**Product**

A worn, unpowered exoskeleton for the upper body. It supports the wearer's forearms while he lifts and carries, and leads the weight past his arms and spine.

**Who needs it, and why**

- Warehouse, removal and site workers who handle boxes by hand all day.
- Hoists and trolleys do not reach every stack. Tired arms, shoulders and backs cost working days.

**What it must do**

- Rated load: 25 kg, shared by both forearms.
- Carry at least three quarters of that load at any height in a band of 600 mm, starting at hip height.
- Let the wearer set the help by hand, from empty arms to the full load.
- Support the forearms as far as 500 mm in front of the wearer's back, and follow them at least 90° out to the side.
- Leave both hands free to grip.

**Fit and size**

- Hips from 950 to 1,050 mm round.
- Back length adjustable by at least 30 mm.
- Put on and taken off without tools.
- With the arms folded, the wearer passes an 800 mm doorway.
- Mass: 9 kg.

**Duty and surroundings**

- Full shifts, with several hundred lifts a day.
- Indoors and on building sites: dust, sweat and some rain.
- No charging and no supply of any kind.

**Business**

- 100 a year.
- A premium product. Function and comfort come before price, but the volume is small.
- Processes and suppliers are open.

**Design reasoning**

## What 25 kg asks of the wearer's frame

The load is 245 N, so each forearm support must lift 123 N. With an arm straight out, its last upright post is 712 mm from its first hinge and 760 mm from the cross tube behind the back. The load alone gives 123 N × 0.76 m = 93 N m there, and the arm's own weight brings it to about 110 N m. Two arms try to bend the wearer's frame forwards with over 200 N m. A soft harness cannot carry bending, so the vest needs a rigid spine that stands on the hips.

## An arm that lifts without running downhill

| Question | Chosen | Alternative, and why it loses |
|---|---|---|
| How to lift | Parallelograms | A single lever tilts the next upright hinge with it, by 58° at the end of the stroke. The load would then swing downhill. |
| How many | Two in series, 210 mm between pivots | One that gives 600 mm of height needs 600 / (2 sin 58°) = 354 mm. With no elbow, it cannot draw a box in to the chest. |
| Elbow | Two pins, 36 mm apart | One pin stops at 99°, where link meets block. The folded arm needs 105°. |
| Setting the lift | Move the spring's anchor across its pull | With a fixed anchor, going from 30 to 155 N means stretching the spring by about 54 mm, against up to 1.1 kN. |
| Spring ends | Screwed-in plugs | Hooks would bend at 32 × 1455 × 12.5 / (π × 5³) = 1480 MPa, before their curvature is counted. |

Each parallelogram swings 58° up and down: 2 × 210 × sin 58° = 356 mm, or about 710 mm for the pair. The inner one also lifts the outer one and the cuff, so it needs 149 N. The outer one needs 135 N.

## A stiff spring and a leaning screw

A tension spring lies between the channel-shaped links. With level links, its lift is its pull × the height between its anchors / the distance between them. At the strongest setting, that is 1095 × 30.6 / 216.5 = 155 N.

- The wire is 5 mm, the coils 30 mm outside, the rate 16.3 N/mm.
- The greatest pull is 1455 N, at the bottom stop. Shear is 8 × 1455 × 25 / (π × 5³) = 740 MPa, which calls for shot-peened valve-spring wire.
- An M8 screw moves the anchor's carrier by 29.5 mm, as far as the rated setting, where the carrier's leg lands on the block. The screw leans 5°, so a strong setting also moves the anchor away from the heel and adds lift high up.
- A hollow guide rod takes the spring's sideways pull off the screw, and thrust bearings sit under both knobs.
- A rod in a tube runs through the coils and keeps a broken spring in the arm.

Set for the rated load, the inner segment lifts 145 N at the bottom, 162 N at most and 124 N at the top.

## Pivots that a bent arm tries to twist

With the elbow square and the cuff's rod at 45° to the outer segment, the load hangs about 0.40 m to one side: 123 × 0.40 = 49 N m, or just over 50 N m with the arm's weight. I estimate 1.2 kN across the worst link pivot. Needle bearings HK0808 (2.75 kN static) take that on hardened 8 mm journals, and acetal washers take the end thrust. A rib across each end of a link's web keeps its bearings square to their journals. Solid bridges in the blocks resist the same twist.

The upright hinges of root and elbow have 10 mm shafts in composite bushes, centred 119 mm apart. At the first hinge, with the cuff's rod pointing straight on as well, about 110 N m becomes 925 N a bush, or 13 MPa on 10 × 7 mm.

## Standing the arms upright on different backs

If the first hinge leans, the arm drifts. Each root therefore pitches on the cross tube and rolls on its socket, 6° each way, set by screws against 8 mm pins. A split clamp holds an estimated 120 N m by friction, against 110 N m, or about 120 with the cuff's rod pointing forwards too. That leaves no reserve: under a jolt it may slip, and then the pitch screw bears on its pin. The resting load alone then puts 120 / 0.028 = 4.3 kN on the screw. The pin levers over the tube's lower wall, 42 mm below the upper one, which so bears 4.3 × 49 / 42 = 5.0 kN. On a 2 mm wall that would be about 310 MPa, where 6061-T6 crushes at about 390: too little is left for a jolt. The tube's wall is therefore 3 mm, and bears 5000 / (8 × 3) = 210 MPa. Screw, pin and wall must still be shown to hold the jolt without the clamp.

## From spine to hips, and on to the forearm

The spine is a 60 × 30 × 3 mm channel. A rigid 4 mm rear band takes the weight to the hips. The belt's front shells are 2 mm polypropylene; they only pull the band on, and flex open to let the wearer in. Thumb-screw holes and ratchet straps set the girth. Rows of holes in the spine shorten the back by 20 or 40 mm.

At the other end a swivel, a rod and a gimbal let the cuff follow the forearm about three axes. Two straps riveted to the cuff's metal cradle tie the forearm in, so the foam is only pressed and sheared.

## What 100 a year allows

No mould pays for itself. Shapes come from bar, plate, tube and sheet, and buckles and ratchets are bought.

| Pieces | Material | Process |
|---|---|---|
| Links, end blocks, forks, root links, carriers | 7075-T6 | milled; bearing seats reamed |
| Elbow links, sockets, spine clamps, swivels | 6061-T6 | milled |
| Spine, cross tube | 6061-T6 | sawn, drilled in jigs |
| Trunnions | 16MnCr5 | turned, case-hardened, ground |
| Hinge shafts | stainless 420 | turned, hardened, ground |
| Lead screws; their nuts | stainless 303; phosphor bronze | turned |
| Gimbals | acetal | milled |
| Rear band, cuff cradles | 5052-H32 | cut flat, rolled |
| Back plate | 6061-T6, 2 mm | cut flat |
| Belt shells | polypropylene | cut flat, bent hot |
| Bumpers | TPU | cut off rod |
| Pads, sleeves; covers, straps; cuff shells | foam; fabric; leather | cut, shaped, sewn |

Springs, bearings, bushes, pins and screws are also bought. There is no wiring; the only cord is a tether at the left root for tying down parked arms.

## Closing an arm over a strong spring

1. Bolt up spine, clamps, band and plate; pin and clamp the cross tube; add the belt and pads, then the root sockets and forks.
2. Fit each spring slack, then the links and trunnions.
3. At the top stop and the strongest setting, an M6 bolt draws the spring its last 25 mm. Service reverses this.
4. Join the segments with shafts from above and circlips below, then add the cuffs.
5. Hang the arms and trim the hinges upright on the wearer.

## Check against the brief

| Target | Verdict |
|---|---|
| Rated load of 25 kg | To be checked with the dampers: level links lift 155 N at the rated setting against the 149 N needed, so the dampers and the springs' tolerance, which isn't set yet, may take only 6 N together. Strength of root clamps and rear band, and spring life, to be tested |
| Three quarters of 25 kg over 600 mm | Met in height: about 710 mm. At worst the inner segment is 149 − 124 = 25 N short, so 80% is carried; 6 N lost to dampers and spring tolerance would bring that down to 75%, so the share is to be checked with both |
| Starts at hip height | Met: the lowest cuff rod is level with the belt's lower edge |
| Empty to full load, by hand | Met for empty arms, which need 26 and 12 N where the lightest setting lifts 6 N with level links, and for the full load only if the dampers and the springs' tolerance leave enough lift; 24 turns a knob. An estimated 1.1 N m with the arm right down is stiff, so effort is to be tested |
| 500 mm in front of the back | Met: about 680 mm |
| 90° to the side | Met: about 168° |
| Hands free | Met: the cuffs hold only the forearms |
| Weight led past arms and spine | Not shown: the frame leads it to the hips, but presses on the shoulder blades with an estimated 410 N. How much that asks of the wearer's back has to be worked out before release |
| Hips 950 to 1,050 mm | Met: about 900 to 1,100 mm |
| Back length 30 mm | Met: 40 mm |
| On and off without tools | Met: ratchets, buckles and hook-and-loop straps open by hand; ease to be tested |
| 800 mm doorway | Met: about 710 mm with the arms folded up |
| 9 kg | **Missed**: about 10.5 kg (vest 2.8, each arm 3.85), and dampers will add to it. Thinner links would twist more, so the buyer must say: is this mass acceptable, or are lighter, dearer arms worth it? |
| Full shifts, hundreds of lifts a day | To be tested |
| Dust, sweat, rain | Open: the needle bearings have no seals, and the springs are only blackened, though rust pits would shorten their life. Seals and a spring coating must be chosen, then tested |
| No supply | Met |
| Premium price | Not costed |

Trade-offs I accept, save for the missing dampers and whatever still awaits its proof:

- **No damper or latch.** A safe release is missed. The bumpers take about 6 J. An arm let go under a strong setting brings an estimated 20 to 50 J from each of its two segments. The wearer must raise the arms to their top stops, or wind them light, before he opens a cuff. If he forgets, an arm can strike his face, so each segment must get a damper that slows a free rise and takes the 50 − 6 = 44 J that the bumpers can't. The spring fills the links' hollow, so the damper's room beside them has to be worked out, and so has its drag on quick lifts.
- **Lift fades near the top.** Even at the strongest setting, the inner segment holds its full share only from about 55° below level to about 12° above it, or over less with the dampers' weight. At the bottom stop it is 149 − 145 = 4 N short.
- **Spring life.** With 5 mm more travel, the carrier would hold the full share up to 37°. But the spring would then pull 1530 N, and repeated full strokes there lie just outside my fatigue estimate. A break would drop the load on to the wearer's arm, so the carrier stops at the rated setting. That lies only just inside the estimate, so the springs must also outlast a test there.
- **Twist.** A fully loaded, bent arm twists by an estimated 7.5°.
- **Rear band.** It should sag about 5 mm under the rated load, and needs its own load test.

The model that follows doesn't have the dampers, the bearings' seals or the springs' coating yet. No arm goes out before they are in, the load on the wearer's back is worked out, and the pitch screw's hold, the springs' life and the rear band are proven; the mass waits for the buyer's answer.

design.py (build123d, millimetres) builds the pieces and their assembly, and ends with product, the parts list, where each made piece names the folder of its shop programs. Its other words: bodies: what moves as one, the first standing still; joins: how the copies of a body hold; joints: a tree, each at 0 in the pose drawn; flexible: thin and springy; stops: copies that meet at the end of a range; loops: pins that close a linkage; couples: gears, screws, belts and cables; followers: pushed along until they touch; springs: their two ends; cables: drawn only; order: each copy with the way it comes from, and how far; show: about six seconds of the product at work; stands: false if it is held, hung or bolted down; mounted: what a wall, door or bench holds; carries: the load of its use; yearly: how many are made in a year; spec: the ratings, loads, sizes and flows of such a product; tools: tool points with their payload. Part 1 of 3:

FILE: design.py
"""Passive load-handling exoskeleton: a rigid vest that carries two spring arms with forearm cuffs."""

import math
from bisect import bisect
from collections import defaultdict

from build123d import *


LEAD_IN = 0.4  # chamfer at bores and shaft ends
SLIP = 0.01  # off a shaft that is pushed into a ring or a reamed hole
RUN = 0.04  # off a shaft that turns or slides in its bore
GRIP = 0.02  # interference of a press fit
DRIVE = 0.04  # interference of a long pin that nothing else holds
SEAT_GRIP = 0.025  # the seats of drawn cups are reamed to R7
GLUE_GAP = 0.1
PITCH = {5: 0.8, 6: 1, 8: 1.25}  # ISO metric coarse threads
CLEAR = {4: 4.1, 5: 5.5, 6: 6.6, 8: 9}  # holes for rivets and screws

# ---- Parallelogram links: x along the link, z out of the parallelogram
LINK = 210  # between the pivots
SPAN = 120  # between the two pivots of a block
BLOCK_W = 42
CHEEK_IN, CHEEK_OUT = BLOCK_W / 2 + 0.5, BLOCK_W / 2 + 6.5
NOSE_R = 12
BOW_R = 400  # the link's hollow back
BOW_Z = math.sqrt((BOW_R + NOSE_R) ** 2 - (LINK / 2) ** 2)
BELLY_R, BELLY_X, BELLY_Z = 22, 26, -10  # the oval head, from its pivot
BELLY_BLEND = 8
RIM_Z = -26  # the edge that meets the bumpers
WAIST_W, WAIST_Z, WAIST_ROUND, WAIST_R = 40, -15, 120, 165  # the scoop in each flank; so flat that 1.6 mm and more join flank and web
WEB, WEB_X = 2, 13
WEB_RIB, WEB_RIB_R = 2.5, 3  # a rib across each end of the web comes down to the pivots' level, and keeps the bearings square to their journals
CHANNEL_W, CHANNEL_X = 36, 42  # room for the spring, which widens with the waist
STOP_X, STOP_W = (49, 58), 34  # pads at the heel end, which meet the bumpers
RELIEF_W = 51  # lightens the heads
CORNER_R, FLOOR_R = 5.5, 5  # left by the cutters
# At full load a bent arm puts 1.2 kN across a pivot and 0.4 kN along it. Needles (2.75 kN static) take the one, a washer the other.
PIVOT_BORE, PIVOT_OD, PIVOT_L = 8, 12, 8  # HK0808
PIVOT_WALL, PIVOT_LIP = 0.5, 0.3  # the cup's sheet; its lips stand so far off the journal
PIVOT_WASHER, WASHER_SEAT, PIVOT_PLAY = (8.2, 16, 1), 0.5, 0.1  # pressed into the link, under the trunnion's head: bore, outside, thickness
BOSS_R, BOSS_OUT = 10, CHEEK_IN + PIVOT_L + WASHER_SEAT  # round each bearing
TRUNNION_HEAD, TRUNNION_HEAD_H = 15, 2.5
TRUNNION_Y = BOSS_OUT - WASHER_SEAT + PIVOT_WASHER[2] + PIVOT_PLAY  # the head's underside
TRUNNION_SEAT, TRUNNION_M, TRUNNION_STUD = 4, 6, 10  # the journal is screwed down on to the floor of its seat in the block
TRUNNION_JOURNAL = TRUNNION_Y - BLOCK_W / 2 + TRUNNION_SEAT
TRUNNION_L = TRUNNION_JOURNAL + TRUNNION_STUD
TRUNNION_UNDERCUT, TRUNNION_EDGE = (0.8, 0.15), 0.3  # the grinding wheel runs out under the head: width, depth
TRUNNION_CROWN, TRUNNION_POINT, TRUNNION_RELIEF = (2, 1.2), 0.7, 2
TRUNNION_HEX, TRUNNION_HEX_DEPTH, TRUNNION_HOLLOW = 4, 3.5, 12  # the socket's pilot hole runs on into the journal

# ---- End blocks: x from the pivots towards the hinge shaft
EAR_R = 8
BLOCK_H = SPAN + 2 * EAR_R
LUG_T, LUG_R, LUG_BEVEL = 5, 12, 1
LUG_Z = BLOCK_H / 2 - LUG_T
EDGE_X = -2  # the flank's edge between the ears
EAR_BLEND = 7
EAR_FLAT, HEEL_SLOPE, NOSE_SLOPE = 5.5, 28, 34  # a flat on each ear lies along the spring at the ends of the stroke
EAR_RELIEF, EAR_RELIEF_W = 3.9, 14  # the nearest ear is let in further, so that the spring passes with the bumpers fully squeezed
WINDOW_H, POCKET_R = 108, 8.5
BRIDGE_X = 9.5  # solid bridges between the flanks take the twist of a bent arm
SWING_ROOM = 16  # from a block to its hinge shaft
HEEL_DEPTH, HEEL_WALL = 22, 5
NOSE_DEPTH, NOSE_WALL = 44, 3.5
BAY_WALL, BAY_Z = 2, (-42, 36)  # the adjuster block's flanks are thinned inside, and stay thick round both ends of the pointers' slot
HEEL_REACH, NOSE_REACH = HEEL_DEPTH + SWING_ROOM, NOSE_DEPTH + SWING_ROOM
BUMPER_D, BUMPER_T, BUMPER_X, BUMPER_GRIP = 16, 8, 2.4, 0.3  # polyurethane of 95 Shore A: a pair gives 4 mm (4.5 degrees of the links) and takes about 6 J
BUMPER_MOUTH = [(0, 7.4), (-6, 10.7)]  # the flank is cut back from the link's pad, and still shuts the bumper in
STROKE = math.degrees(math.atan2(BUMPER_X, SPAN / 2) + math.acos((BUMPER_D / 2 - RIM_Z) / math.hypot(BUMPER_X, SPAN / 2)))  # 58 degrees up and down from level

# ---- Spring and lift adjuster
# A segment lifts with spring force x height between the anchors / distance between them. The spring is stiff and is stretched little,
# so that its pull changes much faster than that distance. The screw leans: a strong setting also moves the eye away from the heel, which
# adds lift high up and takes some off low down. With the arm's own weight, 12.5 kg ask 149 N of the inner segment and 135 N of the outer.
# Set for that, the inner one lifts 145 N at the bottom stop, 162 at most, 155 with level links and 124 at the top stop. The carrier stops
# there, and the spring pulls up to 1455 N: 740 MPa of shear, 0.40 of the wire's strength. A full stroke then swings 415 to 970 MPa with
# Wahl's factor, which shot-peened valve-spring wire bears for good (Goodman's sum 0.96). A stronger setting would go beyond that.
# Hooks would bend at over twice that, so a plug is screwed into each end. Near the lightest setting the empty arm just floats.
WIRE, COIL_D, COILS, SPRING_RATE, INITIAL_TENSION = 5, 30, 25, 16.3, 215  # working coils; N/mm; N
END_D, END_PITCH, END_L = 23.6, 5.5, 11  # the plugs' thread, of full ISO profile: two more coils lie on its flanks, 0.3 tight
END_OVER_WIRES = END_D + 3 * WIRE - 7 / 8 * math.sqrt(3) * END_PITCH  # across the coils that lie in it
SPRING_SHUT = COILS * WIRE + 2 * END_L  # on its plugs; it pulls INITIAL_TENSION + SPRING_RATE x (length - SPRING_SHUT)
ALL_COILS = COILS + round(2 * END_L / END_PITCH)
AXLE_X, AXLE_Z, AXLE_BOSS = 2, 15, 7  # the spring's anchor in the heel block
AXLE_T, AXLE_W, AXLE_PLAY = 10, 14, 0.4  # a bar that rocks there on two pins
ANCHOR_PIN, AXLE_PIN_L = 6, 16
AXLE_BUSH, EYE_BUSH = (ANCHOR_PIN, 8, 4, 12, 1), (ANCHOR_PIN, 8, 6)  # composite bushes: bore, outside, length, flange, its thickness
AXLE_L = BLOCK_W - 2 * (HEEL_WALL + AXLE_BUSH[4]) - AXLE_PLAY
TENSION_M, TENSION_L = 6, 40  # at the top stop and the strongest setting this bolt, threaded to its head, draws the slack spring its last 25 mm
HEEL_STAND, EYE_STAND = 6.5, 9  # from each anchor to the spring
END_NECK, END_BOSS, END_BOSS_L = 16, 11, 7.5
CORE_D, CORE_TUBE, CORE_REACH = 6, (8, 0.8), 136  # a rod in a tube keeps a broken spring in the arm; reach from each anchor
CORE_M, CORE_STUD, CORE_RELIEF = 5, 8, (2, 4)  # the rod is screwed down on to its shoulder; the relief's width and diameter
CORE_TUBE_Z, CORE_ROD_Z = HEEL_STAND + END_L, EYE_STAND + END_L - CORE_STUD
SCREW_X, LEAN = 20.5, 5  # the lead screw's middle; degrees that its top leans towards the pivots
SCREW_AXIS = Pos(SCREW_X, 0) * Rot(0, -LEAN, 0)  # the adjuster's sizes are measured from this axis, and along it
EYE_X, SLOT_X, GUIDE_X = -19.5, 7.3, 14.5  # the eye and the guide rod
EYE_TOP, EYE_LOW = 15.5, -14  # travel of the carrier; lowest is the strongest lift, for the rated load
SLOT_W, SLOT_Z = 5, (-45, 39)
POINTER_D, POINTER_L, POINTER_Z = 4, 40, (10, 19)
GUIDE_D, GUIDE_WALL = 8, 1.5  # hollow shafting
CARRIER_W, CARRIER_X, CARRIER_Z, CARRIER_LEG_X = 12, (-7.5, 20), (-14, 24), 9  # its leg runs on the guide, and lands on either lug
EYE_R, EYE_ROOT, EYE_SLOT = 7, 10, EYE_BUSH[2] + 0.2  # the eye's root is low on top, where the spring passes
NOTCH_AT, NOTCH_R = (-2.5, 12), 6.5  # in each flank: the anchor pin is pressed in and out here, while the spring is slack
NUT_D = 12  # level with the eye
SCREW_M, SCREW_THREAD_Z, SCREW_POINT = 8, (-27, 24), 0.9
SCREW_BUSH = (6, 10, 6, 14, 2)  # flanged sintered bush: bore, outside, length, flange, its thickness
BUSH_Z, BUSH_SEAT = 67.5, 15  # a flat for each flange, square to the screw
KNOB_BEARING, KNOB_RACE = (6, 12, 4.5), 1.5  # thrust ball bearing F6-12M: bore, outside, height; its turning washer
KNOB_Z = BUSH_Z + SCREW_BUSH[4] + KNOB_BEARING[2]
KNOB_HUB, KNOB_NECK, KNOB_BORE = 15, 6, 7.5
KNOB_PIN, KNOB_PIN_L, KNOB_PIN_Z = 2.5, 14, 3  # through the wing knob
KNOB_SKIRT, KNOB_SKIRT_L = 12.4, 4  # keeps dust from the bearing
KNOB_M, KNOB_THREAD, KNOB_PLAY, JAM_L = 6, 8, 0.05, 6  # the round knob is screwed on until the end play is right, and jammed by a set screw
SCREW_L = 2 * (KNOB_Z + KNOB_NECK)
WING_D, WING_H, WING_T, WING_EDGE = 26, 8, 9, 3
WHEEL_D, WHEEL_H, WHEEL_EDGE = 24, 6, 1.5

# ---- Hinges
HINGE_BUSH = (10, 12, 7, 18, 1)
SHAFT_D, SHAFT_FIT, SHAFT_BORE = HINGE_BUSH[0], 0.03, 8
SHAFT_FLANGE, SHAFT_FLANGE_T, SHAFT_END = 16, 1.5, 3
CLOCK_PIN, CLOCK_PIN_L, CLOCK_NOTCH = 3, 5, 3.1  # a pin in the upper lug and a notch in the flange keep the shaft from turning
CLIP_GROOVE, CLIP_SLOT, CLIP_T, CLIP_LUG, CLIP_B = 9.6, 1.1, 1, 3.3, 1.8  # DIN 471, 10 x 1
CLIP_Z = -BLOCK_H - 0.1  # the groove's upper flank, from the shaft's flange
ROOT_PITCH, ELBOW_PITCH = 60, 36
KNUCKLE_R, KNUCKLE_T = 12.5, 7
HINGE_PLAY = 0.15  # along the shaft
KNUCKLE_Z = LUG_Z - HINGE_BUSH[4] - HINGE_PLAY / 2
KNUCKLE_WEB, KNUCKLE_WEB_X = 7, 8.5
POST_D, POST_WALL, POST_PLAY = 13, 1, 0.1  # the tubes round the cuff's shaft
SPACER_D, SPACER_WALL, SPACER_PLAY = 11.5, 0.5, 0.6  # those round the other shafts; their ends lie in the bores of the hinge link
SPACER_L = 2 * (KNUCKLE_Z + HINGE_BUSH[4] - HINGE_BUSH[2]) - SPACER_PLAY
ROOT_WINDOW, ROOT_WINDOW_Z = 20, (-33, 0, 33)

# ---- Roots: the fork's origin is on the first hinge shaft, the socket's on the cross tube
TUBE_D, TUBE_WALL = 45, 3  # the wall bears the pitch pin if a root's clamp slips
PLUG_L, PLUG_HEAD, PLUG_WALL, PLUG_RIB, PLUG_SQUEEZE = 7, 2.5, 1.5, 1, 0.35
ROOT_X, SOCKET_X, TUBE_Z = 222, 194, 385
SOCKET_W, SOCKET_PAD, SOCKET_H, SOCKET_BACK = 24, 36, 66, 20
CLAMP_W, CLAMP_PAD, CLAMP_X = 18, 30, 19  # a clamp stands over each flange of the spine
TUBE_PIN, TUBE_PIN_WALL, TUBE_PIN_L = 8, 0.75, 60  # through each clamp and the tube: it places the tube, and holds 170 N m if the clamp slips
CLAMP_M, CLAMP_SCREW_L, CLAMP_SCREW_Y = 6, 35, 28  # close to the tube
CLAMP_EAR, CLAMP_EAR_H, SLIT = 35, 40, 2  # deep ears, which close the ring and do not fold
BOLT_M, BOLT_Z, BOLT_DEPTH = 8, 25, 16
TRIM = 6  # degrees each way about both level axes
TRIM_PIN, TRIM_M, PITCH_PIN_L, ROLL_PIN_L, ROLL_SEAT = 8, 6, 60, 30, 11
PITCH_SCREW_Z, PITCH_BOSS = 28, 18
PITCH_SLOT = (16, 9)  # in the socket, above and below the tube
FORK_T, FORK_PLATE, FORK_THROAT, FORK_TAIL, FORK_TAIL_H = 2 * LUG_R, 9, -13.5, -62, 52
FORK_SHOULDER, FORK_FLARE, FORK_HORN_Z = -20, 52, 44
FORK_BOLT_X = SOCKET_X - ROOT_X
RIB_X, RIB_H, RIB_T, ROLL_SCREW_Y = (-52, -38), 12, 12, -3
ROLL_WINDOW, ROLL_BORE = 14, 8.4
TETHER_AT, TETHER_D = (-48, -18), 6  # a cord loop, to tie the unloaded arms down
TETHER_X, TETHER_Z, TETHER_W, TETHER_H = -24, -76, 44, 68

# ---- Cuff mount: x along the rod
SWIVEL_Z, SWIVEL_R, SWIVEL_H, SWIVEL_NOSE = -29, 12, 20, 26
SWIVEL_DEPTH, DRAG_M, DRAG_L = 15.5, 5, 6  # a set screw sets the swivel's drag
SWIVEL_BUSH = (10, 12, 7, 18, 1)  # flanged plain bush
ROD_D, ROD_M, ROD_STUD, ROD_RELIEF, ROD_JOURNAL, ROD_PLAY = 12, 8, 11, 2, 8, 0.1
GIMBAL_X, GIMBAL_Z, GIMBAL_RAMP = (62, 106), (-15, 18), (81, 90)
GIMBAL_W, GIMBAL_H, GIMBAL_R = 15.8, 14, 8
TILT_X, TILT_Z = 96, 10
STOP_PIN, STOP_PIN_L, STOP_PIN_Z, STOP_PIN_OUT = 4, 20, -9.5, 6.9  # ends the tilt
STOP_SLOT, STOP_SLOT_L, STOP_SLOT_Z = 6.6, 12.5, -18.8  # in the cradle
CUFF_SPACER = (6.1, 20, 5)  # keeps the tip of the shoulder screw inside its nut: bore, outside, length
TOMMY_D, TOMMY_X = 4, 54  # a bar in this hole tightens the rod
ROD_CLIP = (6, 12, 0.7)  # DIN 6799: groove, outside, thickness
ROD_END = GIMBAL_X[1] + 3.5
SHOULDER_D, SHOULDER_L, SHOULDER_B = 8, 16, 11  # ISO 7379, 8 x 16, M6

# ---- Cuff: the wrap is drawn on the pad's inner face, x along the rod, z along the forearm
CUFF_R, CUFF_FLAT, CUFF_WING, PAD_RIM = 33, 20, 59, 9
PAD_T, SHELL_T, CRADLE_T = 5, 2, 2
CUFF_T = PAD_T + SHELL_T + CRADLE_T
CUFF_MID = CUFF_WING + math.pi / 2 * CUFF_R + CUFF_FLAT / 2
SHELL_LOW = [(0, 8), (37, -50), (73, -76), (121, -88), (170, -89), (210, -70), (2 * CUFF_MID, -10)]
SHELL_HIGH = [(0, 58), (25, 75), (58, 84), (121, 86), (184, 80), (220, 64), (2 * CUFF_MID, 42)]
CRADLE_HALF = 84
CRADLE_LOW = [(CUFF_MID + s, z) for s, z in ((-CRADLE_HALF, -2), (-50, -28), (0, -42), (50, -28), (CRADLE_HALF, -2))]
CRADLE_HIGH = [(CUFF_MID + s, z) for s, z in ((-CRADLE_HALF, 34), (-50, 43), (0, 47), (50, 43), (CRADLE_HALF, 34))]
CUFF_RIVET_Z = (-28, 32)
SLEEVE_R, SLEEVE_T, SLEEVE_L, SLEEVE_SLANT, SLEEVE_TOUCH = CUFF_R + CUFF_FLAT / 2, 4, 256, 11, 88
WEDGE_W, WEDGE_Z, WEDGE_CORNER = 40, (-80, 72), 10  # beds the slanted sleeve on the whole length of the cuff
RIM_SEAM, SEAM_W, SEAM_DEPTH = 14, 1.5, 0.3  # the stitching that holds the pad, from the shell's rim
WEBBING_T, PLY_GAP = 1.5, 0.1
HAND_STRAP_W, HAND_STRAP_TAIL, ARM_STRAP_W = 58, 40, 66
# Two straps are riveted to the cradle's wings, come through the pad and lap over the forearm with hook and loop: they tie it to the
# rigid cuff. With the forearm steep they pull about 120 N, and the wedge is only pressed and sheared.
TIE_W, TIE_Z, TIE_RIVET_Y, TIE_TAIL = 50, -79, -11, 10  # about the sleeve's axis: width, middle, the rivet, the end beyond it
TIE_KNEE, TIE_ENDS = (-3, 10), (155, 150)  # where each leaves the shell, and the radius there; degrees round the sleeve to its end
TIE_WINDOW, TIE_WINDOW_H, TIE_WASHER = (12, 62), 64, (4.3, 12, 1)  # in the pad, along the shell's wrap from each end
STRAP_CORNER, BOX_STITCH = 15, 22  # the straps' ends are round; a square of stitching holds the hook tape under the hand strap's tail
HAND_STRAP_FLICK = (6, 15)  # the tail stands off, to be gripped: radius, degrees
HAND_STRAP_LAP, ARM_STRAP_LAP = 70, 230  # degrees that each lies on itself: the arm strap still laps 80 mm on a forearm of 350

# ---- Back frame, in the product's coordinates
BACK_Y = 150  # the spine's rear face
SPINE_W, SPINE_D, SPINE_T, SPINE_Z = 60, 30, 3, (28, TUBE_Z + SOCKET_H / 2)
TUBE_Y = BACK_Y + CLAMP_PAD
TUBE_L = 2 * SOCKET_X + SOCKET_W
BAND_BOLT_X, BAND_BOLT_Z, HEIGHT_STEP = 15, (42, 102), 20  # further holes shorten the vest
PLATE_Y, PLATE_T = BACK_Y - SPINE_D, 2  # the shoulder blades push with 410 N at the rated load: 125 MPa, half its yield
PLATE_OUTLINE = [(60, 30), (70, 150), (96, 300), (118, 350), (118, 388)]
PLATE_WINDOWS = [(46, 104, 24, 116), (52, 214, 36, 84), (70, 302, 32, 68), (0, 100, 46, 124), (0, 215, 46, 56)]  # x, z, width, height; the plate is whole over the spine's flanges, and from one wing's root to the other
PLATE_SCREW_Z, PLATE_SPACER = (175, 255, 325), (8, 1)  # tube and its wall
BACK_PAD_T = 10
BACK_PAD_OUTLINE = [(66, 22), (76, 150), (100, 300), (122, 350), (122, 402), (58, 402), (42, 424), (18, 404)]
BLADE_OUTLINE = [(4, 392), (4, 288), (46, 190), (76, 190), (94, 300), (112, 350), (112, 392)]
LUMBAR_OUTLINE = [(56, 30), (64, 140), (38, 186), (0, 276)]
HANDLE_W, HANDLE_Z, HANDLE_BAND = 68, (394, 443), 10
HANDLE_SCREW, HANDLE_FOOT = (36, 374), 24

# ---- Belt: heights are given along each wrap
# The rear band is rigid and bears the load. The shells are of springy polypropylene, and only pull it on to the hips.
# With the ratchets undone, 5 N on each shell opens the belt by 310 mm, at 1% of strain. It fits hips of 900 to 1100 mm.
BELT_X, BELT_FRONT, BELT_GAP, BELT_T = 166.5, -130, 88, 2  # the shells' inner faces, the gap between them, their sheet
BAND_R, BAND_END, BAND_Z = 105, -25, (27, 128)
BAND_T = 4  # the band takes the load to the hips: at 25 kg it is twisted by 25 N m a side, bears 125 MPa and sags 5 mm
BAND_WINDOW, BAND_WINDOW_H, BAND_CORNER = (12, 185), 50, 22  # from each end, where the twist dies away
BAND_X = BELT_X - BAND_T  # its inner face
BELT_R, BELT_BACK = 60, 60
BELT_LOW = [(0, 23), (130, 23), (195, 29), (230, 26), (254, 25), (287, 37)]
BELT_HIGH = [(0, 130), (180, 130), (206, 134), (231, 146), (256, 131), (287, 124)]
THUMB_Z, THUMB_STEP, THUMB_STEPS = (43, 113), 15, range(-3, 2)  # further holes let each shell out by 45 mm, or take it in by 15
TEE_M, TEE_BARREL, TEE_FLANGE, TEE_FLANGE_T = 5, 6.4, 15, 1  # flat nuts, pressed into the shells from inside
THUMB_WASHER = (6.4, 18, 1.6)  # ISO 7093
LADDER_X, LADDER_Z, LADDER_L, LADDER_W, LADDER_T = -81, (54, 110), 185, 24, 2.5
RATCHET_X, RATCHET_SCREW_X = 42, 26
BUCKLE_X, BUCKLE_Z, BUCKLE_LEAN, BUCKLE_RISE = 101, 134, 12, 57
HIP_T, LINING_T, HIP_R, HIP_BACK, HIP_GAP = 12, 1, 61.5, 20, 5  # as the belt is drawn in, one pad's end slides behind the other
HIP_LOW = [(0, 20), (220, 20), (320, 17), (405, 6), (465, 0), (496, 0)]
HIP_HIGH = [(0, 142), (220, 134), (460, 134), (496, 127)]

# ---- Shoulder straps: edges are given along the strap, from the back
STRAP_T, COVER_T, COVER_INSET = 10, 1, 4
STRAP_START, STRAP_TOP, STRAP_BACK_R, STRAP_FRONT_R, STRAP_TUCK_Z = 335, 437, 45, 110, 170
FOLD_R = 1.5 * WEBBING_T  # the middle of webbing in a tight fold
OUTER_FOLD_R = FOLD_R + WEBBING_T + PLY_GAP
STRAP_FRONT = BELT_FRONT - BELT_T + WEBBING_T + 2 * (FOLD_R + OUTER_FOLD_R) + STRAP_T + COVER_T  # the slack webbing lies between buckle and strap
STRAP_INNER = [(0, 44), (150, 46), (268, 45), (373, 36), (433, 32), (513, 37), (585, 45)]
STRAP_OUTER = [(0, 118), (60, 124), (150, 139), (268, 135), (373, 120), (433, 112), (513, 103), (548, 92), (585, 74)]
STRAP_SEAMS = (256, 495)  # stitched across the cover, so far along the strap
STRAP_SCREW_X, STRAP_SCREW_Z, STRAP_SPACER_D = (62, 100), 352, 10
KEEPER_X, KEEPER_Y, KEEPER_W = 94, 35, 25
BUCKLE_STRAP, BUCKLE_W, BUCKLE_H, BUCKLE_L, BUCKLE_SOCKET = 30, 36, 8, 55, 35  # side-release buckle for 30 mm webbing
BUCKLE_SLOT, BUCKLE_BAR, BUCKLE_WALL, BUCKLE_RING = 3.8, 3.6, 1.4, 6.5
# The webbing is sewn on the strap and runs through the plug's ladder lock: it draws the strap in by 60 mm, or lets it out by 200.
TAB_SEWN, TAB_SLACK, TAB_DROP, TAB_TAIL, TAB_POINT = 170, 65, 40, 44, (14, 6)  # its runs; its point's length and width
TAB_LEAN = 10  # inward, up the strap

POSE = {
    "right": dict(pitch=4, roll=4, root=-4, heel=28, inner=47, elbow=-25, fore=-58, outer=STROKE, swivel=-13, turn=12, tilt=0, slide=160, tail=-143, knobs=(70, 30)),
    "left": dict(pitch=-1, roll=4, root=-3, heel=32, inner=47, elbow=-50, fore=-55, outer=STROKE, swivel=72, turn=13, tilt=0, slide=120, tail=-99, knobs=(70, 100)),
}
AXES = ("root", "heel", "inner", "elbow", "fore", "outer", "swivel", "turn", "tilt")
WORK = [
    (1.2, (20, 25, 47, -40, -46, STROKE, -30, -30, 0), (20, 28, 47, -46, -46, STROKE, 0, -30, 0)),  # open the arms
    (1.3, (30, 30, -32, -51, -51, -32, -47, -115, 0), (30, 30, -38, -52, -52, -38, -47, -115, 0)),  # reach down for a box
    (1.3, (25, 25, 10, -46, -46, 10, -48, -80, 0), (26, 26, 4, -46, -46, 4, -48, -80, 0)),  # lift it to the shoulders
    (1.1, (10, 10, 10, -32, -32, 10, -68, -80, 10), (41, 41, 4, -60, -60, 4, -30, -80, 10)),  # swing it on to a stack
    (0.9, (25, 25, 10, -46, -46, 10, -48, -80, 0), (26, 26, 4, -46, -46, 4, -48, -80, 0)),  # and back
]
SIDE = {"right": -1, "left": 1}  # the wearer's sides, along x
OUTER_EYE = 14  # where the outer carriers are set: the springs hold the empty arms up


def sin(degrees):
    return math.sin(math.radians(degrees))


def cos(degrees):
    return math.cos(math.radians(degrees))


def on_lug(x, end, face=LUG_Z):
    """How far along the lead screw a line at x beside it meets the face of the upper (1) or the lower (-1) lug."""
    return (end * face - x * sin(LEAN)) / cos(LEAN)


def axle_to_eye(lift, eye):
    """From one anchor of a spring to the other, with the links lifted so far and the carrier so high on its screw."""
    return (Pos(LINK * cos(lift) + AXLE_X, 0, LINK * sin(lift) - AXLE_Z) * SCREW_AXIS * Pos(EYE_X, 0, eye)).position


ANCHOR_GAP = axle_to_eye(STROKE, OUTER_EYE).length
SPRING_L = ANCHOR_GAP - HEEL_STAND - EYE_STAND
UP, DOWN = (Align.CENTER, Align.CENTER, Align.MIN), (Align.CENTER, Align.CENTER, Align.MAX)


# ======== Sketches that several pieces share


def half_section(*points):
    """A turned piece's half section, as (radius, z)."""
    with BuildSketch(Plane.XZ) as section:
        Polygon(*points, align=None)
    return section.sketch


def rounded_outline(points, radius, both_sides=False):
    """A polygon with rounded corners; both_sides mirrors the points about x = 0."""
    if both_sides:
        points = points + [(-x, y) for x, y in reversed(points) if x]
    with BuildSketch() as outline:
        with BuildLine():
            FilletPolyline(*points, radius=radius, close=True)
        make_face()
    return outline.sketch


def nose_outline(centre, radius, root_x, root_w):
    """A round nose on the x axis, with tangents back to a root of the given width."""
    reach, way = abs(centre - root_x), math.copysign(1, centre - root_x)
    angle = math.degrees(math.atan2(root_w / 2, -reach) - math.acos(radius / math.hypot(reach, root_w / 2)))
    x, y = centre + way * radius * cos(angle), radius * sin(angle)
    with BuildSketch() as outline:
        with BuildLine():
            Polyline((x, -y), (root_x, -root_w / 2), (root_x, root_w / 2), (x, y))
            ThreePointArc((x, y), (centre + way * radius, 0), (x, -y))
        make_face()
    return outline.sketch


def between(points, s):
    """The value at s of a smooth curve through (s, value) points, which never overshoots them."""
    rates = [(b[1] - a[1]) / (b[0] - a[0]) for a, b in zip(points, points[1:])]
    slopes = [rates[0], *(2 * p * q / (p + q) if p * q > 0 else 0 for p, q in zip(rates, rates[1:])), rates[-1]]
    k = min(max(bisect([p[0] for p in points], s) - 1, 0), len(rates) - 1)
    step = points[k + 1][0] - points[k][0]
    t = (s - points[k][0]) / step
    return (1 - t) ** 2 * ((1 + 2 * t) * points[k][1] + t * step * slopes[k]) + t * t * ((3 - 2 * t) * points[k + 1][1] + (t - 1) * step * slopes[k + 1])


class Wrap:
    """The line that a rolled sheet follows in the XY plane. A leg is a length, or (radius, degrees to the left). Layers lie to its left."""

    def __init__(self, start, heading, *legs):
        self.start, self.heading, self.legs = start, heading, legs
        self.ends = [0]
        for leg in legs:
            self.ends.append(self.ends[-1] + (leg[0] * math.radians(abs(leg[1])) if isinstance(leg, tuple) else leg))
        self.length = self.ends[-1]

    def frame(self, s, left=0, z=0):
        """The place at s along the line: its x leads on, its y points to the left."""
        place = Pos(*self.start) * Rot(0, 0, self.heading)
        for leg, a, b in zip(self.legs, self.ends, self.ends[1:]):
            run = s - a if s < b or b == self.length else b - a
            if isinstance(leg, tuple):
                radius = math.copysign(*leg)
                place *= Pos(0, radius) * Rot(0, 0, math.degrees(run / radius)) * Pos(0, -radius)
            else:
                place *= Pos(run, 0)
            if s < b:
                break
        return place * Pos(0, left, z)

    def band(self, layer, first=0, last=None):
        """The sheet's section between the two distances of layer."""
        last = last or self.length
        stops = [first, *(s for s in self.ends if first + 0.01 < s < last - 0.01), last]
        with BuildSketch() as section:
            with BuildLine():
                for left in layer:
                    for a, b in zip(stops, stops[1:]):
                        points = [self.frame(s, left).position for s in (a, (a + b) / 2, b)]
                        if isinstance(self.legs[bisect(self.ends, (a + b) / 2) - 1], tuple):
                            ThreePointArc(*points)
                        else:
                            Line(points[0], points[2])
                for s in (first, last):
                    Line(*(self.frame(s, left).position for left in layer))
            make_face()
        return section.sketch

    def offcut(self, layer, edge, way):
        """All that lies beyond a cut edge, up or down."""
        first, last = edge[0][0] - 3, edge[-1][0] + 3
        count = round((last - first) / 6)
        stations = [first + (last - first) * k / count for k in range(count + 1)]
        rails = [Edge.make_spline([self.frame(s, left, between(edge, s)).position for s in stations], parameters=stations) for left in (layer[0] - 2, layer[1] + 2)]
        return Solid.extrude(Face.make_surface_from_curves(*rails), (0, 0, way * 600))

    def punch(self, layer, s, z, diameter, slot=0):
        """A hole through the sheet, drawn out along it by slot."""
        with BuildPart() as hole:
            with BuildSketch(self.frame(s, sum(layer) / 2, z) * Rot(-90, 0, 0)):
                SlotOverall(diameter + slot, diameter) if slot else Circle(diameter / 2)
            extrude(amount=(layer[1] - layer[0]) / 2 + 3, both=True)
        return hole.part

    def window(self, layer, first, last, height, corner):
        """A long opening with round corners, along the middle of the sheet."""
        with BuildPart() as window:
            extrude(self.band((layer[0] - 1, layer[1] + 1), first, last), amount=height / 2, both=True)
            corners = [self.frame(s, sum(layer) / 2, end * height / 2).position for s in (first, last) for end in (-1, 1)]
            fillet([window.edges().sort_by_distance(point)[0] for point in corners], corner)
        return window.part


class Ribbon:
    """The way of a folded strap. A leg is a length, or a fold: (radius, degrees towards its face, skew of the fold's line). The legs in after begin at place."""

    def __init__(self, before, place, after):
        self.legs = [*before, *after]
        self.skews = [leg[2] if isinstance(leg, tuple) else 0 for leg in self.legs]
        self.ends, self.starts = [0], [Location()]
        for leg in self.legs:
            self.ends.append(self.ends[-1] + (leg[0] * math.radians(abs(leg[1])) / cos(leg[2]) if isinstance(leg, tuple) else leg))
            self.starts.append(self.starts[-1] * self.run(leg))
        shift = place * self.starts[len(before)].inverse()
        self.starts = [shift * start for start in self.starts]

    @staticmethod
    def run(leg, share=1):
        """From a leg's start to a place along it, in the middle of the strap: x leads on, z points out of its face."""
        if not isinstance(leg, tuple):
            return Pos(share * leg, 0)
        radius, angle, skew = math.copysign(*leg[:2]), share * leg[1], leg[2]
        drift = radius * math.radians(angle) * sin(skew) / cos(skew)
        return Rot(0, 0, skew) * Pos(0, -drift, radius) * Rot(0, -angle, 0) * Pos(0, 0, -radius) * Rot(0, 0, -skew)

    def cuts(self, k):
        """Places through a leg, each with the skew of the nearest fold."""
        leg, skews = self.legs[k], [0, *self.skews, 0]
        shares = [(n / 12, leg[2]) for n in range(13)] if isinstance(leg, tuple) else [(0, skews[k]), (1, skews[k + 2])]
        return [(self.starts[k] * self.run(leg, share), skew) for share, skew in shares]


def inset(edge, along, across):
    """A cut edge, shortened at both ends and moved across."""
    first, last = edge[0][0] + along, edge[-1][0] - along
    return [(s, between(edge, s) + across) for s in (first, *(s for s, _ in edge[1:-1]), last)]


def cut_and_rolled(wrap, layer, low, high, corner, holes=(), hand=1):
    """A blank with shaped edges, round corners and holes (s, z, diameter, slot length), rolled along a wrap; hand -1 is its mirror image."""
    first, last = low[0][0], low[-1][0]
    with BuildPart() as sheet:
        extrude(wrap.band(layer, first, last), amount=300, both=True)
        add(wrap.offcut(layer, low, -1), mode=Mode.SUBTRACT)
        add(wrap.offcut(layer, high, 1), mode=Mode.SUBTRACT)
        corners = [wrap.frame(s, sum(layer) / 2, between(edge, s)).position for s in (first, last) for edge in (low, high)]
        fillet([sheet.edges().sort_by_distance(point)[0] for point in corners], corner)
        for hole in holes:
            add(wrap.punch(layer, *hole), mode=Mode.SUBTRACT)
        if hand < 0:
            mirror(about=Plane.XY, mode=Mode.REPLACE)
    return sheet.part


def rolled_strip(wrap, layer, width, holes=(), corner=0):
    """A strip of even width, rolled along a wrap, with holes (s, z, diameter, slot length); corner rounds its far end."""
    root = wrap.length - corner
    with BuildPart() as strip:
        if corner:
            extrude(wrap.band(layer, root), amount=width, both=True)
            with BuildSketch(wrap.frame(root) * Rot(-90, 0, 0)):
                SlotOverall(width, 2 * corner, rotation=90)
            extrude(amount=corner, both=True, mode=Mode.INTERSECT)
        extrude(wrap.band(layer, 0, root), amount=width / 2, both=True)
        for hole in holes:
            add(wrap.punch(layer, *hole), mode=Mode.SUBTRACT)
    return strip.part


# ======== Parallelograms


def link_outline():
    """The link's flank."""
    pivot, belly = Vector(LINK / 2, 0), Vector(LINK / 2 - BELLY_X, BELLY_Z)
    back = pivot + (Vector(0, BOW_Z) - pivot).normalized() * NOSE_R
    chin = math.degrees(math.atan2(-BELLY_Z, BELLY_X) - math.acos((BELLY_R - NOSE_R) / (pivot - belly).length))
    chin = Vector(cos(chin), sin(chin))
    rim = Vector(belly.X - math.sqrt(BELLY_R**2 - (RIM_Z - BELLY_Z) ** 2), RIM_Z)
    with BuildSketch() as outline:
        with BuildLine():
            ThreePointArc(back, pivot + (NOSE_R, 0), pivot + chin * NOSE_R)
            Line(pivot + chin * NOSE_R, belly + chin * BELLY_R)
            ThreePointArc(belly + chin * BELLY_R, belly - (0, BELLY_R), rim)
            mirror(about=Plane.YZ)
            Line(rim, (-rim.X, rim.Y))
            ThreePointArc(back, (0, BOW_Z - BOW_R), (-back.X, back.Y))
        make_face()
        fillet([v for v in outline.vertices() if abs(v.Y - RIM_Z) < 0.01], BELLY_BLEND)
    return outline.sketch


def channel_outline():
    """The link's hollow from rib to rib, seen from its open side; the heel end lies towards -x."""
    end = LINK / 2 - WEB_X - WEB_RIB
    flare = CHANNEL_W / 2 + WAIST_R - math.sqrt(WAIST_R**2 - CHANNEL_X**2)
    widest = math.sqrt(WAIST_R**2 - (WAIST_R - (RELIEF_W - CHANNEL_W) / 2) ** 2)
    head = (end, RELIEF_W / 2)
    with BuildSketch() as outline:
        with BuildLine():
            Polyline([(-x, y) for x, y in ((CHANNEL_X, flare), *((x, STOP_W / 2) for x in STOP_X), (STOP_X[1], RELIEF_W / 2), head)])
            ThreePointArc((-CHANNEL_X, flare), (0, CHANNEL_W / 2), (widest, RELIEF_W / 2))
            Line((widest, RELIEF_W / 2), head)
            mirror(about=Plane.XZ)
            for x in (-end, end):
                Line((x, -RELIEF_W / 2), (x, RELIEF_W / 2))
        make_face()
        fillet([v for v in outline.vertices() if STOP_W / 2 + 0.01 < abs(v.Y)], CORNER_R)
        fillet([v for v in outline.vertices() if abs(abs(v.Y) - STOP_W / 2) < 0.01], 1.5)
    return outline.sketch


def web_gaps():
    """The web ends short of the blocks."""
    with BuildSketch() as gaps, GridLocations(LINK - 2 * WEB_X + 4 * NOSE_R, 0, 2, 1):
        RectangleRounded(4 * NOSE_R, 2 * CHEEK_IN, CORNER_R)
    return gaps.sketch


def make_link():
    seat, pivots = (PIVOT_OD - SEAT_GRIP) / 2, [(-LINK / 2, 0), (LINK / 2, 0)]
    with BuildPart() as channel:
        extrude(channel_outline(), amount=2 * BELLY_R, both=True)
        with Locations(Plane.XZ * Pos(0, BOW_Z)):
            Cylinder(BOW_R + WEB, 4 * CHEEK_OUT, mode=Mode.SUBTRACT)
        floor = channel.faces().sort_by_distance((0, 0, BOW_Z - BOW_R))[0]
        fillet(floor.edges(), FLOOR_R)
    with BuildPart() as link:
        extrude(Plane.XZ * link_outline(), amount=CHEEK_OUT, both=True)
        for side in (-1, 1):  # the waist
            with Locations(Pos(0, side * (WAIST_W / 2 - WAIST_ROUND), WAIST_Z) * Rot(0, 90, 0)):
                Torus(WAIST_R + WAIST_ROUND, WAIST_R, mode=Mode.SUBTRACT)
        with Locations(Plane.XZ), Locations(pivots):
            Cylinder(BOSS_R, 2 * BOSS_OUT)
        add(channel.part, mode=Mode.SUBTRACT)
        extrude(web_gaps(), amount=2 * BELLY_R, both=True, mode=Mode.SUBTRACT)
        with BuildSketch(*(Plane.YZ.offset(x) for x, _ in pivots)):  # open between the cheeks, as far as the ribs
            RectangleRounded(2 * CHEEK_IN, 2 * BELLY_R, WEB_RIB_R, align=(Align.CENTER, Align.MAX))
        extrude(amount=2 * NOSE_R, both=True, mode=Mode.SUBTRACT)
        for face in (Plane.XZ.offset(BOSS_OUT), Plane.XZ.reverse().offset(BOSS_OUT)):
            with Locations(face), Locations(pivots):  # seats for needle bearings HK0808, and for the washers
                CounterBoreHole(seat, PIVOT_WASHER[1] / 2, WASHER_SEAT, BOSS_OUT)
                CounterSinkHole(seat, seat + LEAD_IN + WASHER_SEAT, BOSS_OUT, 90)
    return link.part


def block_outline(depth, slope, axle):
    """An end block's flank, with its two lugs."""
    tip = depth + SWING_ROOM + LUG_R
    with BuildSketch() as outline:
        Polygon((0, -BLOCK_H / 2), (tip, -BLOCK_H / 2), (tip, -LUG_Z), (depth, -LUG_Z), (depth, LUG_Z), (tip, LUG_Z), (tip, BLOCK_H / 2), (0, BLOCK_H / 2), (EDGE_X, SPAN / 2), (EDGE_X, -SPAN / 2), align=None)
        with GridLocations(0, SPAN, 1, 2):
            Circle(EAR_R)
        foot = SPAN / 2 - (EAR_FLAT + EDGE_X * cos(slope)) / sin(slope)
        for end in (-1, 1):
            corners = (EDGE_X, foot), (EDGE_X - 2 * EAR_R * sin(slope), foot + 2 * EAR_R * cos(slope)), (-2 * EAR_R, foot - EAR_R), (EDGE_X, foot - EAR_R)
            gusset = (EDGE_X, foot), (0, SPAN / 2), (-EAR_FLAT * cos(slope), SPAN / 2 - EAR_FLAT * sin(slope))
            for points, mode in ((gusset, Mode.ADD), (corners, Mode.SUBTRACT)):
                Polygon(*[(x, end * z) for x, z in points][::end], align=None, mode=mode)
        if axle:
            with Locations((AXLE_X, AXLE_Z)):
                Circle(AXLE_BOSS)
        fillet([v for v in outline.vertices() if abs(v.X - EDGE_X) < 0.01], EAR_BLEND)
    return outline.sketch


def shaft_seat():
    """What is cut from two lugs for a hinge shaft: its holes, the hole of its pin, and the lead-ins for shaft and link."""
    with BuildPart() as seat:
        Cylinder(SHAFT_D / 2, BLOCK_H)
        with Locations((0, 0, BLOCK_H / 2)):
            Cone(SHAFT_D / 2, SHAFT_D / 2 + LEAD_IN, LEAD_IN, align=DOWN)
            with Locations((-SHAFT_FLANGE / 2, 0)):
                Cylinder(CLOCK_PIN / 2, CLOCK_PIN_L - SHAFT_FLANGE_T, align=DOWN)
        with BuildSketch(Plane.XZ):
            Polygon((LUG_R - LUG_BEVEL, -LUG_Z), (LUG_R + LUG_BEVEL, -LUG_Z - 2 * LUG_BEVEL), (LUG_R + LUG_BEVEL, LUG_Z + 2 * LUG_BEVEL), (LUG_R - LUG_BEVEL, LUG_Z), align=None)
        extrude(amount=LUG_R, both=True)
    return seat.part


def ear_relief(slope, end):
    """The floor of the relief in the upper (1) or the lower (-1) ear: its z lies along the spring, its x points at the pivot."""
    return Pos(0, 0, end * SPAN / 2) * Rot(0, -end * slope, 0) * Pos(-EAR_RELIEF, 0)


def block_body(depth, wall, slope, axle=False):
    """What both end blocks have: a frame with a window, two ears for the trunnions and two lugs for a hinge shaft."""
    with BuildPart() as block:
        extrude(Plane.XZ * block_outline(depth, slope, axle), amount=BLOCK_W / 2, both=True)
        with BuildSketch() as plan:
            add(nose_outline(depth + SWING_ROOM, LUG_R, depth, BLOCK_W))
            with Locations((depth, 0)):
                Rectangle(2 * depth, BLOCK_W, align=(Align.MAX, Align.CENTER))
        extrude(amount=BLOCK_H, both=True, mode=Mode.INTERSECT)
        with BuildSketch(Plane.YZ.offset(depth)):
            RectangleRounded(BLOCK_W - 2 * wall, 2 * LUG_Z, POCKET_R)
        extrude(amount=BRIDGE_X - depth, mode=Mode.SUBTRACT)
        with BuildSketch(Plane.YZ):
            RectangleRounded(BLOCK_W - 2 * wall, WINDOW_H, POCKET_R)
        extrude(amount=depth, both=True, mode=Mode.SUBTRACT)
        with Locations(ear_relief(slope, 1 if axle else -1)):
            Box(EAR_R, EAR_RELIEF_W, 2 * EAR_R, align=(Align.MAX, Align.CENTER, Align.CENTER), mode=Mode.SUBTRACT)
        for side in (-1, 1):
            with Locations(Rot(side * 90, 0, 0) * Pos(0, 0, BLOCK_W / 2)), GridLocations(0, SPAN, 1, 2):
                CounterBoreHole(TRUNNION_M / 2, PIVOT_BORE / 2, TRUNNION_SEAT, BLOCK_W / 2)
        with Locations((depth + SWING_ROOM, 0)):
            add(shaft_seat(), mode=Mode.SUBTRACT)
    return block.part


def make_heel_block():
    with BuildPart() as block:
        add(block_body(HEEL_DEPTH, HEEL_WALL, HEEL_SLOPE, axle=True))
        with BuildSketch(Plane.XZ):
            with Locations((BUMPER_X, 0)):
                Circle((BUMPER_D - BUMPER_GRIP) / 2)  # open towards the links, so that the bumpers stand out
            Polygon(*BUMPER_MOUTH, *((x, -z) for x, z in reversed(BUMPER_MOUTH)), align=None)
            with Locations((AXLE_X, AXLE_Z)):
                Circle(AXLE_BUSH[1] / 2)
        extrude(amount=BLOCK_W, both=True, mode=Mode.SUBTRACT)
    return block.part


def make_adjuster_block():
    with BuildPart() as block:
        add(block_body(NOSE_DEPTH, NOSE_WALL, NOSE_SLOPE))
        with BuildSketch(Plane.YZ), Locations((0, sum(BAY_Z) / 2)):
            RectangleRounded(BLOCK_W - 2 * BAY_WALL, BAY_Z[1] - BAY_Z[0], POCKET_R)
        extrude(amount=NOSE_DEPTH, both=True, mode=Mode.SUBTRACT)
        with Locations(Plane.XZ), Locations(NOTCH_AT):
            Hole(NOTCH_R)
        with BuildSketch(SCREW_AXIS * Plane.XZ.location):
            with Locations((SLOT_X, sum(SLOT_Z) / 2)):
                SlotOverall(SLOT_Z[1] - SLOT_Z[0], SLOT_W, rotation=90)
            with GridLocations(0, 2 * (BUSH_Z + BUSH_SEAT), 1, 2):
                RectangleRounded(BUSH_SEAT + 2 * EAR_BLEND, 2 * BUSH_SEAT, EAR_BLEND)
        extrude(amount=BLOCK_W, both=True, mode=Mode.SUBTRACT)
        with Locations(SCREW_AXIS):
            Hole(SCREW_BUSH[1] / 2)
        with Locations(SCREW_AXIS * Pos(GUIDE_X, 0)):
            Hole((GUIDE_D - DRIVE) / 2)
    return block.part


def make_trunnion():
    """The head's underside is at z = 0; the needles run on the hardened journal."""
    r, m, core, top = (PIVOT_BORE - SLIP) / 2, TRUNNION_M / 2, TRUNNION_M / 2 - TRUNNION_POINT, TRUNNION_HEAD_H
    head, relief, (undercut, neck) = TRUNNION_HEAD / 2, -TRUNNION_JOURNAL - TRUNNION_RELIEF, TRUNNION_UNDERCUT
    with BuildPart() as trunnion:
        revolve(half_section(
            (0, top), (head - TRUNNION_CROWN[0], top), (head, top - TRUNNION_CROWN[1]), (head, 0), (r - neck, 0), (r - neck, -undercut),
            (r, -undercut), (r, TRUNNION_EDGE - TRUNNION_JOURNAL), (r - TRUNNION_EDGE, -TRUNNION_JOURNAL),
            (core, -TRUNNION_JOURNAL), (core, relief), (m, relief), (m, TRUNNION_POINT - TRUNNION_L), (core, -TRUNNION_L), (0, -TRUNNION_L)), Axis.Z)
        with BuildSketch(Plane.XY.offset(top)):
            RegularPolygon(TRUNNION_HEX / 2, 6, major_radius=False)
        extrude(amount=-TRUNNION_HEX_DEPTH, mode=Mode.SUBTRACT)
        with Locations((0, 0, top)):
            Hole(TRUNNION_HEX / 2 - 0.05, TRUNNION_HOLLOW)
        fillet(trunnion.faces().sort_by_distance((0, 0, top - TRUNNION_HOLLOW))[0].edges(), TRUNNION_EDGE)
    return trunnion.part


def ring(bore, outside, height):
    with BuildPart() as part:
        Cylinder(outside / 2, height, align=UP)
        Hole(bore / 2)
    return part.part


def make_pivot_washer():
    bore, outside, thickness = PIVOT_WASHER
    return ring(bore, outside + 2 * DRIVE, thickness)


def make_bumper():
    with BuildPart() as bumper:
        Cylinder(BUMPER_D / 2, BUMPER_T, align=UP)
    return bumper.part


def make_spring():
    return ring(END_D, COIL_D, SPRING_L)


def make_spring_axle():
    """It rocks about y, and the spring pulls along z."""
    with BuildPart() as axle:
        Box(AXLE_W, AXLE_L, AXLE_T)
        Hole(CLEAR[TENSION_M] / 2)
        with Locations(Plane.XZ):
            Hole((ANCHOR_PIN - GRIP) / 2)
    return axle.part


def plug_thread(start):
    """The thread of a spring's plug, from start along z."""
    with BuildPart() as thread:
        with Locations((0, 0, start)):
            Cylinder(END_D / 2, END_L, align=UP)
    return thread.part


def make_heel_plug():
    """Along z, measured from the axle's pins."""
    with BuildPart() as plug:
        add(plug_thread(HEEL_STAND))
        with Locations((0, 0, AXLE_T / 2)):
            Cylinder(END_NECK / 2, HEEL_STAND - AXLE_T / 2, align=UP)
        with Locations((0, 0, CORE_TUBE_Z)):
            Cylinder(END_BOSS / 2, END_BOSS_L, align=UP)
            Cylinder((CORE_TUBE[0] + GLUE_GAP) / 2, END_BOSS_L, align=UP, mode=Mode.SUBTRACT)
        Hole(TENSION_M / 2)
    return plug.part


def make_eye_plug():
    """Along z, measured from the anchor pin."""
    with BuildPart() as plug:
        Sphere(EYE_R)
        Cylinder(EYE_R, EYE_STAND, align=UP)
        Box(END_D, EYE_BUSH[2], END_D, mode=Mode.INTERSECT)
        add(plug_thread(EYE_STAND))
        with Locations(Plane.XZ):
            Hole(EYE_BUSH[1] / 2)
        with Locations((0, 0, EYE_STAND + END_L)):
            Hole(CORE_M / 2, CORE_STUD + 2 * PITCH[CORE_M])
    return plug.part


def make_core_tube():
    tube, wall = CORE_TUBE
    return ring(tube - 2 * wall, tube, CORE_REACH - CORE_TUBE_Z)

def make_core_rod():
    r, m, (relief, neck), length = CORE_D / 2, CORE_M / 2, CORE_RELIEF, CORE_REACH - CORE_ROD_Z
    with BuildPart() as rod:
        revolve(half_section(
            (0, 0), (m - LEAD_IN, 0), (m, LEAD_IN), (m, CORE_STUD - relief), (neck / 2, CORE_STUD - relief), (neck / 2, CORE_STUD),
            (r, CORE_STUD), (r, length - LEAD_IN), (r - LEAD_IN, length), (0, length)), Axis.Z)
    return rod.part


def carrier_outline():
    """The carrier's side, with its origin in the nut. The leg's ends are slanted, to lie flat on the lugs."""
    (rear, front), (low, high), leg = CARRIER_X, CARRIER_Z, CARRIER_LEG_X
    foot, head = ([(x, on_lug(x, end) - stop) for x in (leg, front)] for end, stop in ((-1, EYE_LOW), (1, EYE_TOP)))
    with BuildSketch() as outline:
        add(nose_outline(EYE_X, EYE_R, rear, -2 * low))
        split(bisect_by=Plane.XZ)
        add(nose_outline(EYE_X, EYE_R, rear, 2 * EYE_ROOT))
        Polygon((rear, low), (leg, low), *foot, *reversed(head), (leg, high), (rear, high), align=None)
        fillet([outline.vertices().sort_by_distance(point)[0] for point in ((leg, low, 0), (leg, high, 0), (rear, EYE_ROOT, 0))], CORNER_R)
    return outline.sketch


def make_carrier():
    with BuildPart() as carrier:
        extrude(Plane.XZ * carrier_outline(), amount=CARRIER_W / 2, both=True)
        with Locations((CARRIER_X[0], 0)):
            Box(4 * EYE_R, EYE_SLOT, BLOCK_H, align=(Align.MAX, Align.CENTER, Align.CENTER), mode=Mode.SUBTRACT)
        with Locations(Plane.XZ):
            Hole(NUT_D / 2)
            with Locations((EYE_X, 0)):
                Hole((ANCHOR_PIN - GRIP) / 2)
            with Locations([(SLOT_X, z) for z in POINTER_Z]):
                Hole((POINTER_D - GRIP) / 2)
        Hole(SCREW_M / 2 + 0.25)
        with Locations((GUIDE_X, 0)):
            Hole((GUIDE_D + RUN) / 2)
    return carrier.part


def make_carrier_nut():
    with BuildPart() as nut:
        Cylinder((NUT_D - RUN) / 2, CARRIER_W)
        chamfer(nut.edges().filter_by(GeomType.CIRCLE), LEAD_IN)
        with Locations(Plane.XZ):
            Hole(SCREW_M / 2)
    return nut.part


def make_guide_rod():
    with BuildPart() as rod:
        add(make_dowel(GUIDE_D, BLOCK_H, LEAD_IN))
        Hole(GUIDE_D / 2 - GUIDE_WALL)
    return rod.part


def make_lead_screw():
    with BuildPart() as screw:
        with Locations((0, 0, SCREW_THREAD_Z[0])):
            Cylinder(SCREW_M / 2, SCREW_THREAD_Z[1] - SCREW_THREAD_Z[0], align=UP)
        chamfer(screw.edges().filter_by(GeomType.CIRCLE), SCREW_POINT)
        Cylinder((SCREW_BUSH[0] - RUN) / 2, SCREW_L)
        chamfer(screw.edges().group_by(Axis.Z)[0] + screw.edges().group_by(Axis.Z)[-1], LEAD_IN)
        with Locations(Plane.XZ * Pos(0, KNOB_Z + KNOB_PIN_Z)):
            Hole(KNOB_PIN / 2)
    return screw.part


def knob_blank(diameter, height, edge):
    """It bears on its thrust bearing at z = 0."""
    with BuildPart() as knob:
        with Locations((0, 0, KNOB_NECK)):
            Cylinder(diameter / 2, height, align=UP)
        fillet(knob.edges().filter_by(GeomType.CIRCLE), edge)
        with Locations((0, 0, -KNOB_SKIRT_L)):
            Cylinder(KNOB_HUB / 2, KNOB_SKIRT_L + KNOB_NECK, align=UP)
        Cylinder(KNOB_SKIRT / 2, KNOB_SKIRT_L, align=DOWN, mode=Mode.SUBTRACT)
    return knob.part


def make_wing_knob():
    with BuildPart() as knob:
        add(knob_blank(WING_D, WING_H, WING_EDGE))
        with Locations((0, 0, KNOB_NECK)), GridLocations(0, WING_D + WING_T, 1, 2):
            Box(2 * WING_D, WING_D, WING_H, align=UP, mode=Mode.SUBTRACT)
        Cylinder(SCREW_BUSH[0] / 2, KNOB_BORE, align=UP, mode=Mode.SUBTRACT)
        with Locations(Plane.XZ * Pos(0, KNOB_PIN_Z)):
            Hole(KNOB_PIN / 2)
    return knob.part


def make_round_knob():
    with BuildPart() as knob:
        add(knob_blank(WHEEL_D, WHEEL_H, WHEEL_EDGE))
        Hole(KNOB_M / 2)
    return knob.part


# ======== Hinges and roots


def hinge_link(pitch, windows=()):
    """Joins two upright shafts: two lugs with a bush at each end, and a web between the shafts."""
    seat, inside = HINGE_BUSH[1] / 2, KNUCKLE_Z - KNUCKLE_T
    with BuildPart() as link:
        with BuildSketch(), Locations((pitch / 2, 0)):
            SlotCenterToCenter(pitch, 2 * KNUCKLE_R)
        extrude(amount=KNUCKLE_Z, both=True)
        with Locations((pitch / 2, 0)), GridLocations(0, 2 * KNUCKLE_R + KNUCKLE_WEB, 1, 2):
            Box(3 * pitch, 2 * KNUCKLE_R, 2 * inside, mode=Mode.SUBTRACT)
        with BuildSketch(Plane.XZ):
            with Locations((KNUCKLE_WEB_X - 2 * KNUCKLE_R, 0), (pitch - KNUCKLE_WEB_X + 2 * KNUCKLE_R, 0)):
                RectangleRounded(4 * KNUCKLE_R, 2 * inside, CORNER_R)
            for z in windows:
                with Locations((pitch / 2, z)):
                    Circle(ROOT_WINDOW / 2)
        extrude(amount=KNUCKLE_R, both=True, mode=Mode.SUBTRACT)
        for flip in (0, 180):
            with Locations(Rot(flip, 0, 0) * Pos(0, 0, KNUCKLE_Z)), Locations((0, 0), (pitch, 0)):  # H7 seats for the bushes
                CounterSinkHole(seat, seat + LEAD_IN, KNUCKLE_Z, 90)
    return link.part


def make_root_link():
    return hinge_link(ROOT_PITCH, ROOT_WINDOW_Z)


def make_elbow_link():
    return hinge_link(ELBOW_PITCH)


def make_hinge_shaft():
    """The flange's underside is at z = 0."""
    with BuildPart() as shaft:
        Cylinder((SHAFT_D - SHAFT_FIT) / 2, BLOCK_H + SHAFT_END, align=DOWN)
        Cylinder(SHAFT_FLANGE / 2, SHAFT_FLANGE_T, align=UP)
        chamfer(shaft.edges().group_by(Axis.Z)[0] + shaft.edges().group_by(Axis.Z)[-1], LEAD_IN)
        add(Pos(0, 0, CLIP_Z - CLIP_SLOT) * ring(CLIP_GROOVE, SHAFT_FLANGE, CLIP_SLOT), mode=Mode.SUBTRACT)
        Hole(SHAFT_BORE / 2)
        with BuildSketch(), Locations((-SHAFT_FLANGE / 2 - CLOCK_PIN, 0)):
            SlotCenterToCenter(2 * CLOCK_PIN, CLOCK_NOTCH)
        extrude(amount=SHAFT_FLANGE_T, mode=Mode.SUBTRACT)
    return shaft.part


def make_hinge_spacer():
    return ring(SPACER_D - 2 * SPACER_WALL, SPACER_D, SPACER_L)


def fork_outline():
    tail, top = FORK_TAIL_H / 2, BLOCK_H / 2
    with BuildSketch() as outline:
        with BuildLine():
            Line((FORK_TAIL, 0), (FORK_TAIL, tail))
            RadiusArc((FORK_TAIL, tail), (FORK_SHOULDER, top), -FORK_FLARE)
            Polyline((FORK_SHOULDER, top), (LUG_R, top), (LUG_R, LUG_Z), (FORK_THROAT, LUG_Z), (FORK_THROAT, 0))
            mirror(about=Plane.XZ)
        make_face()
        fillet([v for v in outline.vertices() if v.X < FORK_SHOULDER + 0.01 and abs(v.Y) > 1], 4)
    return outline.sketch


def root_fork(hand):
    """Its back lies on the socket; it rolls about the lower bolt, and the upper one locks it."""
    with BuildPart() as fork:
        extrude(Plane.XZ * fork_outline(), amount=FORK_T / 2, both=True)
        with BuildSketch():
            Circle(LUG_R)
            Rectangle(-2 * FORK_TAIL, FORK_T, align=(Align.MAX, Align.CENTER))
        extrude(amount=BLOCK_H, both=True, mode=Mode.INTERSECT)
        with BuildSketch(Plane.XZ.offset(FORK_PLATE - FORK_T / 2)):  # the face is let down round the trim screw's rib
            Rectangle(-4 * FORK_TAIL, 2 * FORK_HORN_Z)
            with Locations((sum(RIB_X) / 2, 0)):
                RectangleRounded(RIB_X[1] - RIB_X[0], RIB_H, 2, mode=Mode.SUBTRACT)
        extrude(amount=FORK_T, mode=Mode.SUBTRACT)
        with Locations((sum(RIB_X) / 2, FORK_T / 2 - FORK_PLATE - RIB_T, 0)):
            Box(RIB_H * 2, FORK_T, RIB_H * 2, align=(Align.CENTER, Align.MAX, Align.CENTER), mode=Mode.SUBTRACT)
        with BuildSketch(Plane.XZ):
            with Locations((FORK_BOLT_X, -BOLT_Z)):
                Circle(ROLL_BORE / 2)
                with Locations((0, BOLT_Z)):
                    Circle(ROLL_WINDOW / 2)
                SlotArc(Edge.make_circle(2 * BOLT_Z, start_angle=90 - TRIM + 0.55, end_angle=90 + TRIM - 0.55), CLEAR[8])
            with Locations(TETHER_AT):
                Circle(TETHER_D / 2 + 0.5)
        extrude(amount=FORK_T, both=True, mode=Mode.SUBTRACT)
        with Locations(Pos(sum(RIB_X) / 2, ROLL_SCREW_Y) * Rot(0, 90, 0)):
            Hole(TRIM_M / 2)
        add(shaft_seat(), mode=Mode.SUBTRACT)
        if hand < 0:
            mirror(about=Plane.YZ, mode=Mode.REPLACE)
    return fork.part


def make_left_fork():
    return root_fork(1)


def make_right_fork():
    return root_fork(-1)


def clamp_outline(pad, boss):
    """A split clamp on the cross tube, as (y, z): the pad in front, the ears behind."""
    top, ear = SOCKET_H / 2, CLAMP_EAR_H / 2
    shoulder = SOCKET_BACK + ear - top
    back = [(boss, ear), (boss, top)] if boss else [(SOCKET_BACK, ear), (shoulder, top)]
    with BuildSketch() as outline:
        Polygon((-pad, -top), (shoulder, -top), (SOCKET_BACK, -ear), (CLAMP_EAR, -ear), (CLAMP_EAR, ear), *back, (-pad, top), align=None)
        fillet([v for v in outline.vertices() if abs(v.Y) < top - 0.01 and v.X < CLAMP_EAR - 0.01], CORNER_R)
        fillet([v for v in outline.vertices() if abs(v.Y) > top - 0.01 or v.X > CLAMP_EAR - 0.01], 2)
    return outline.sketch
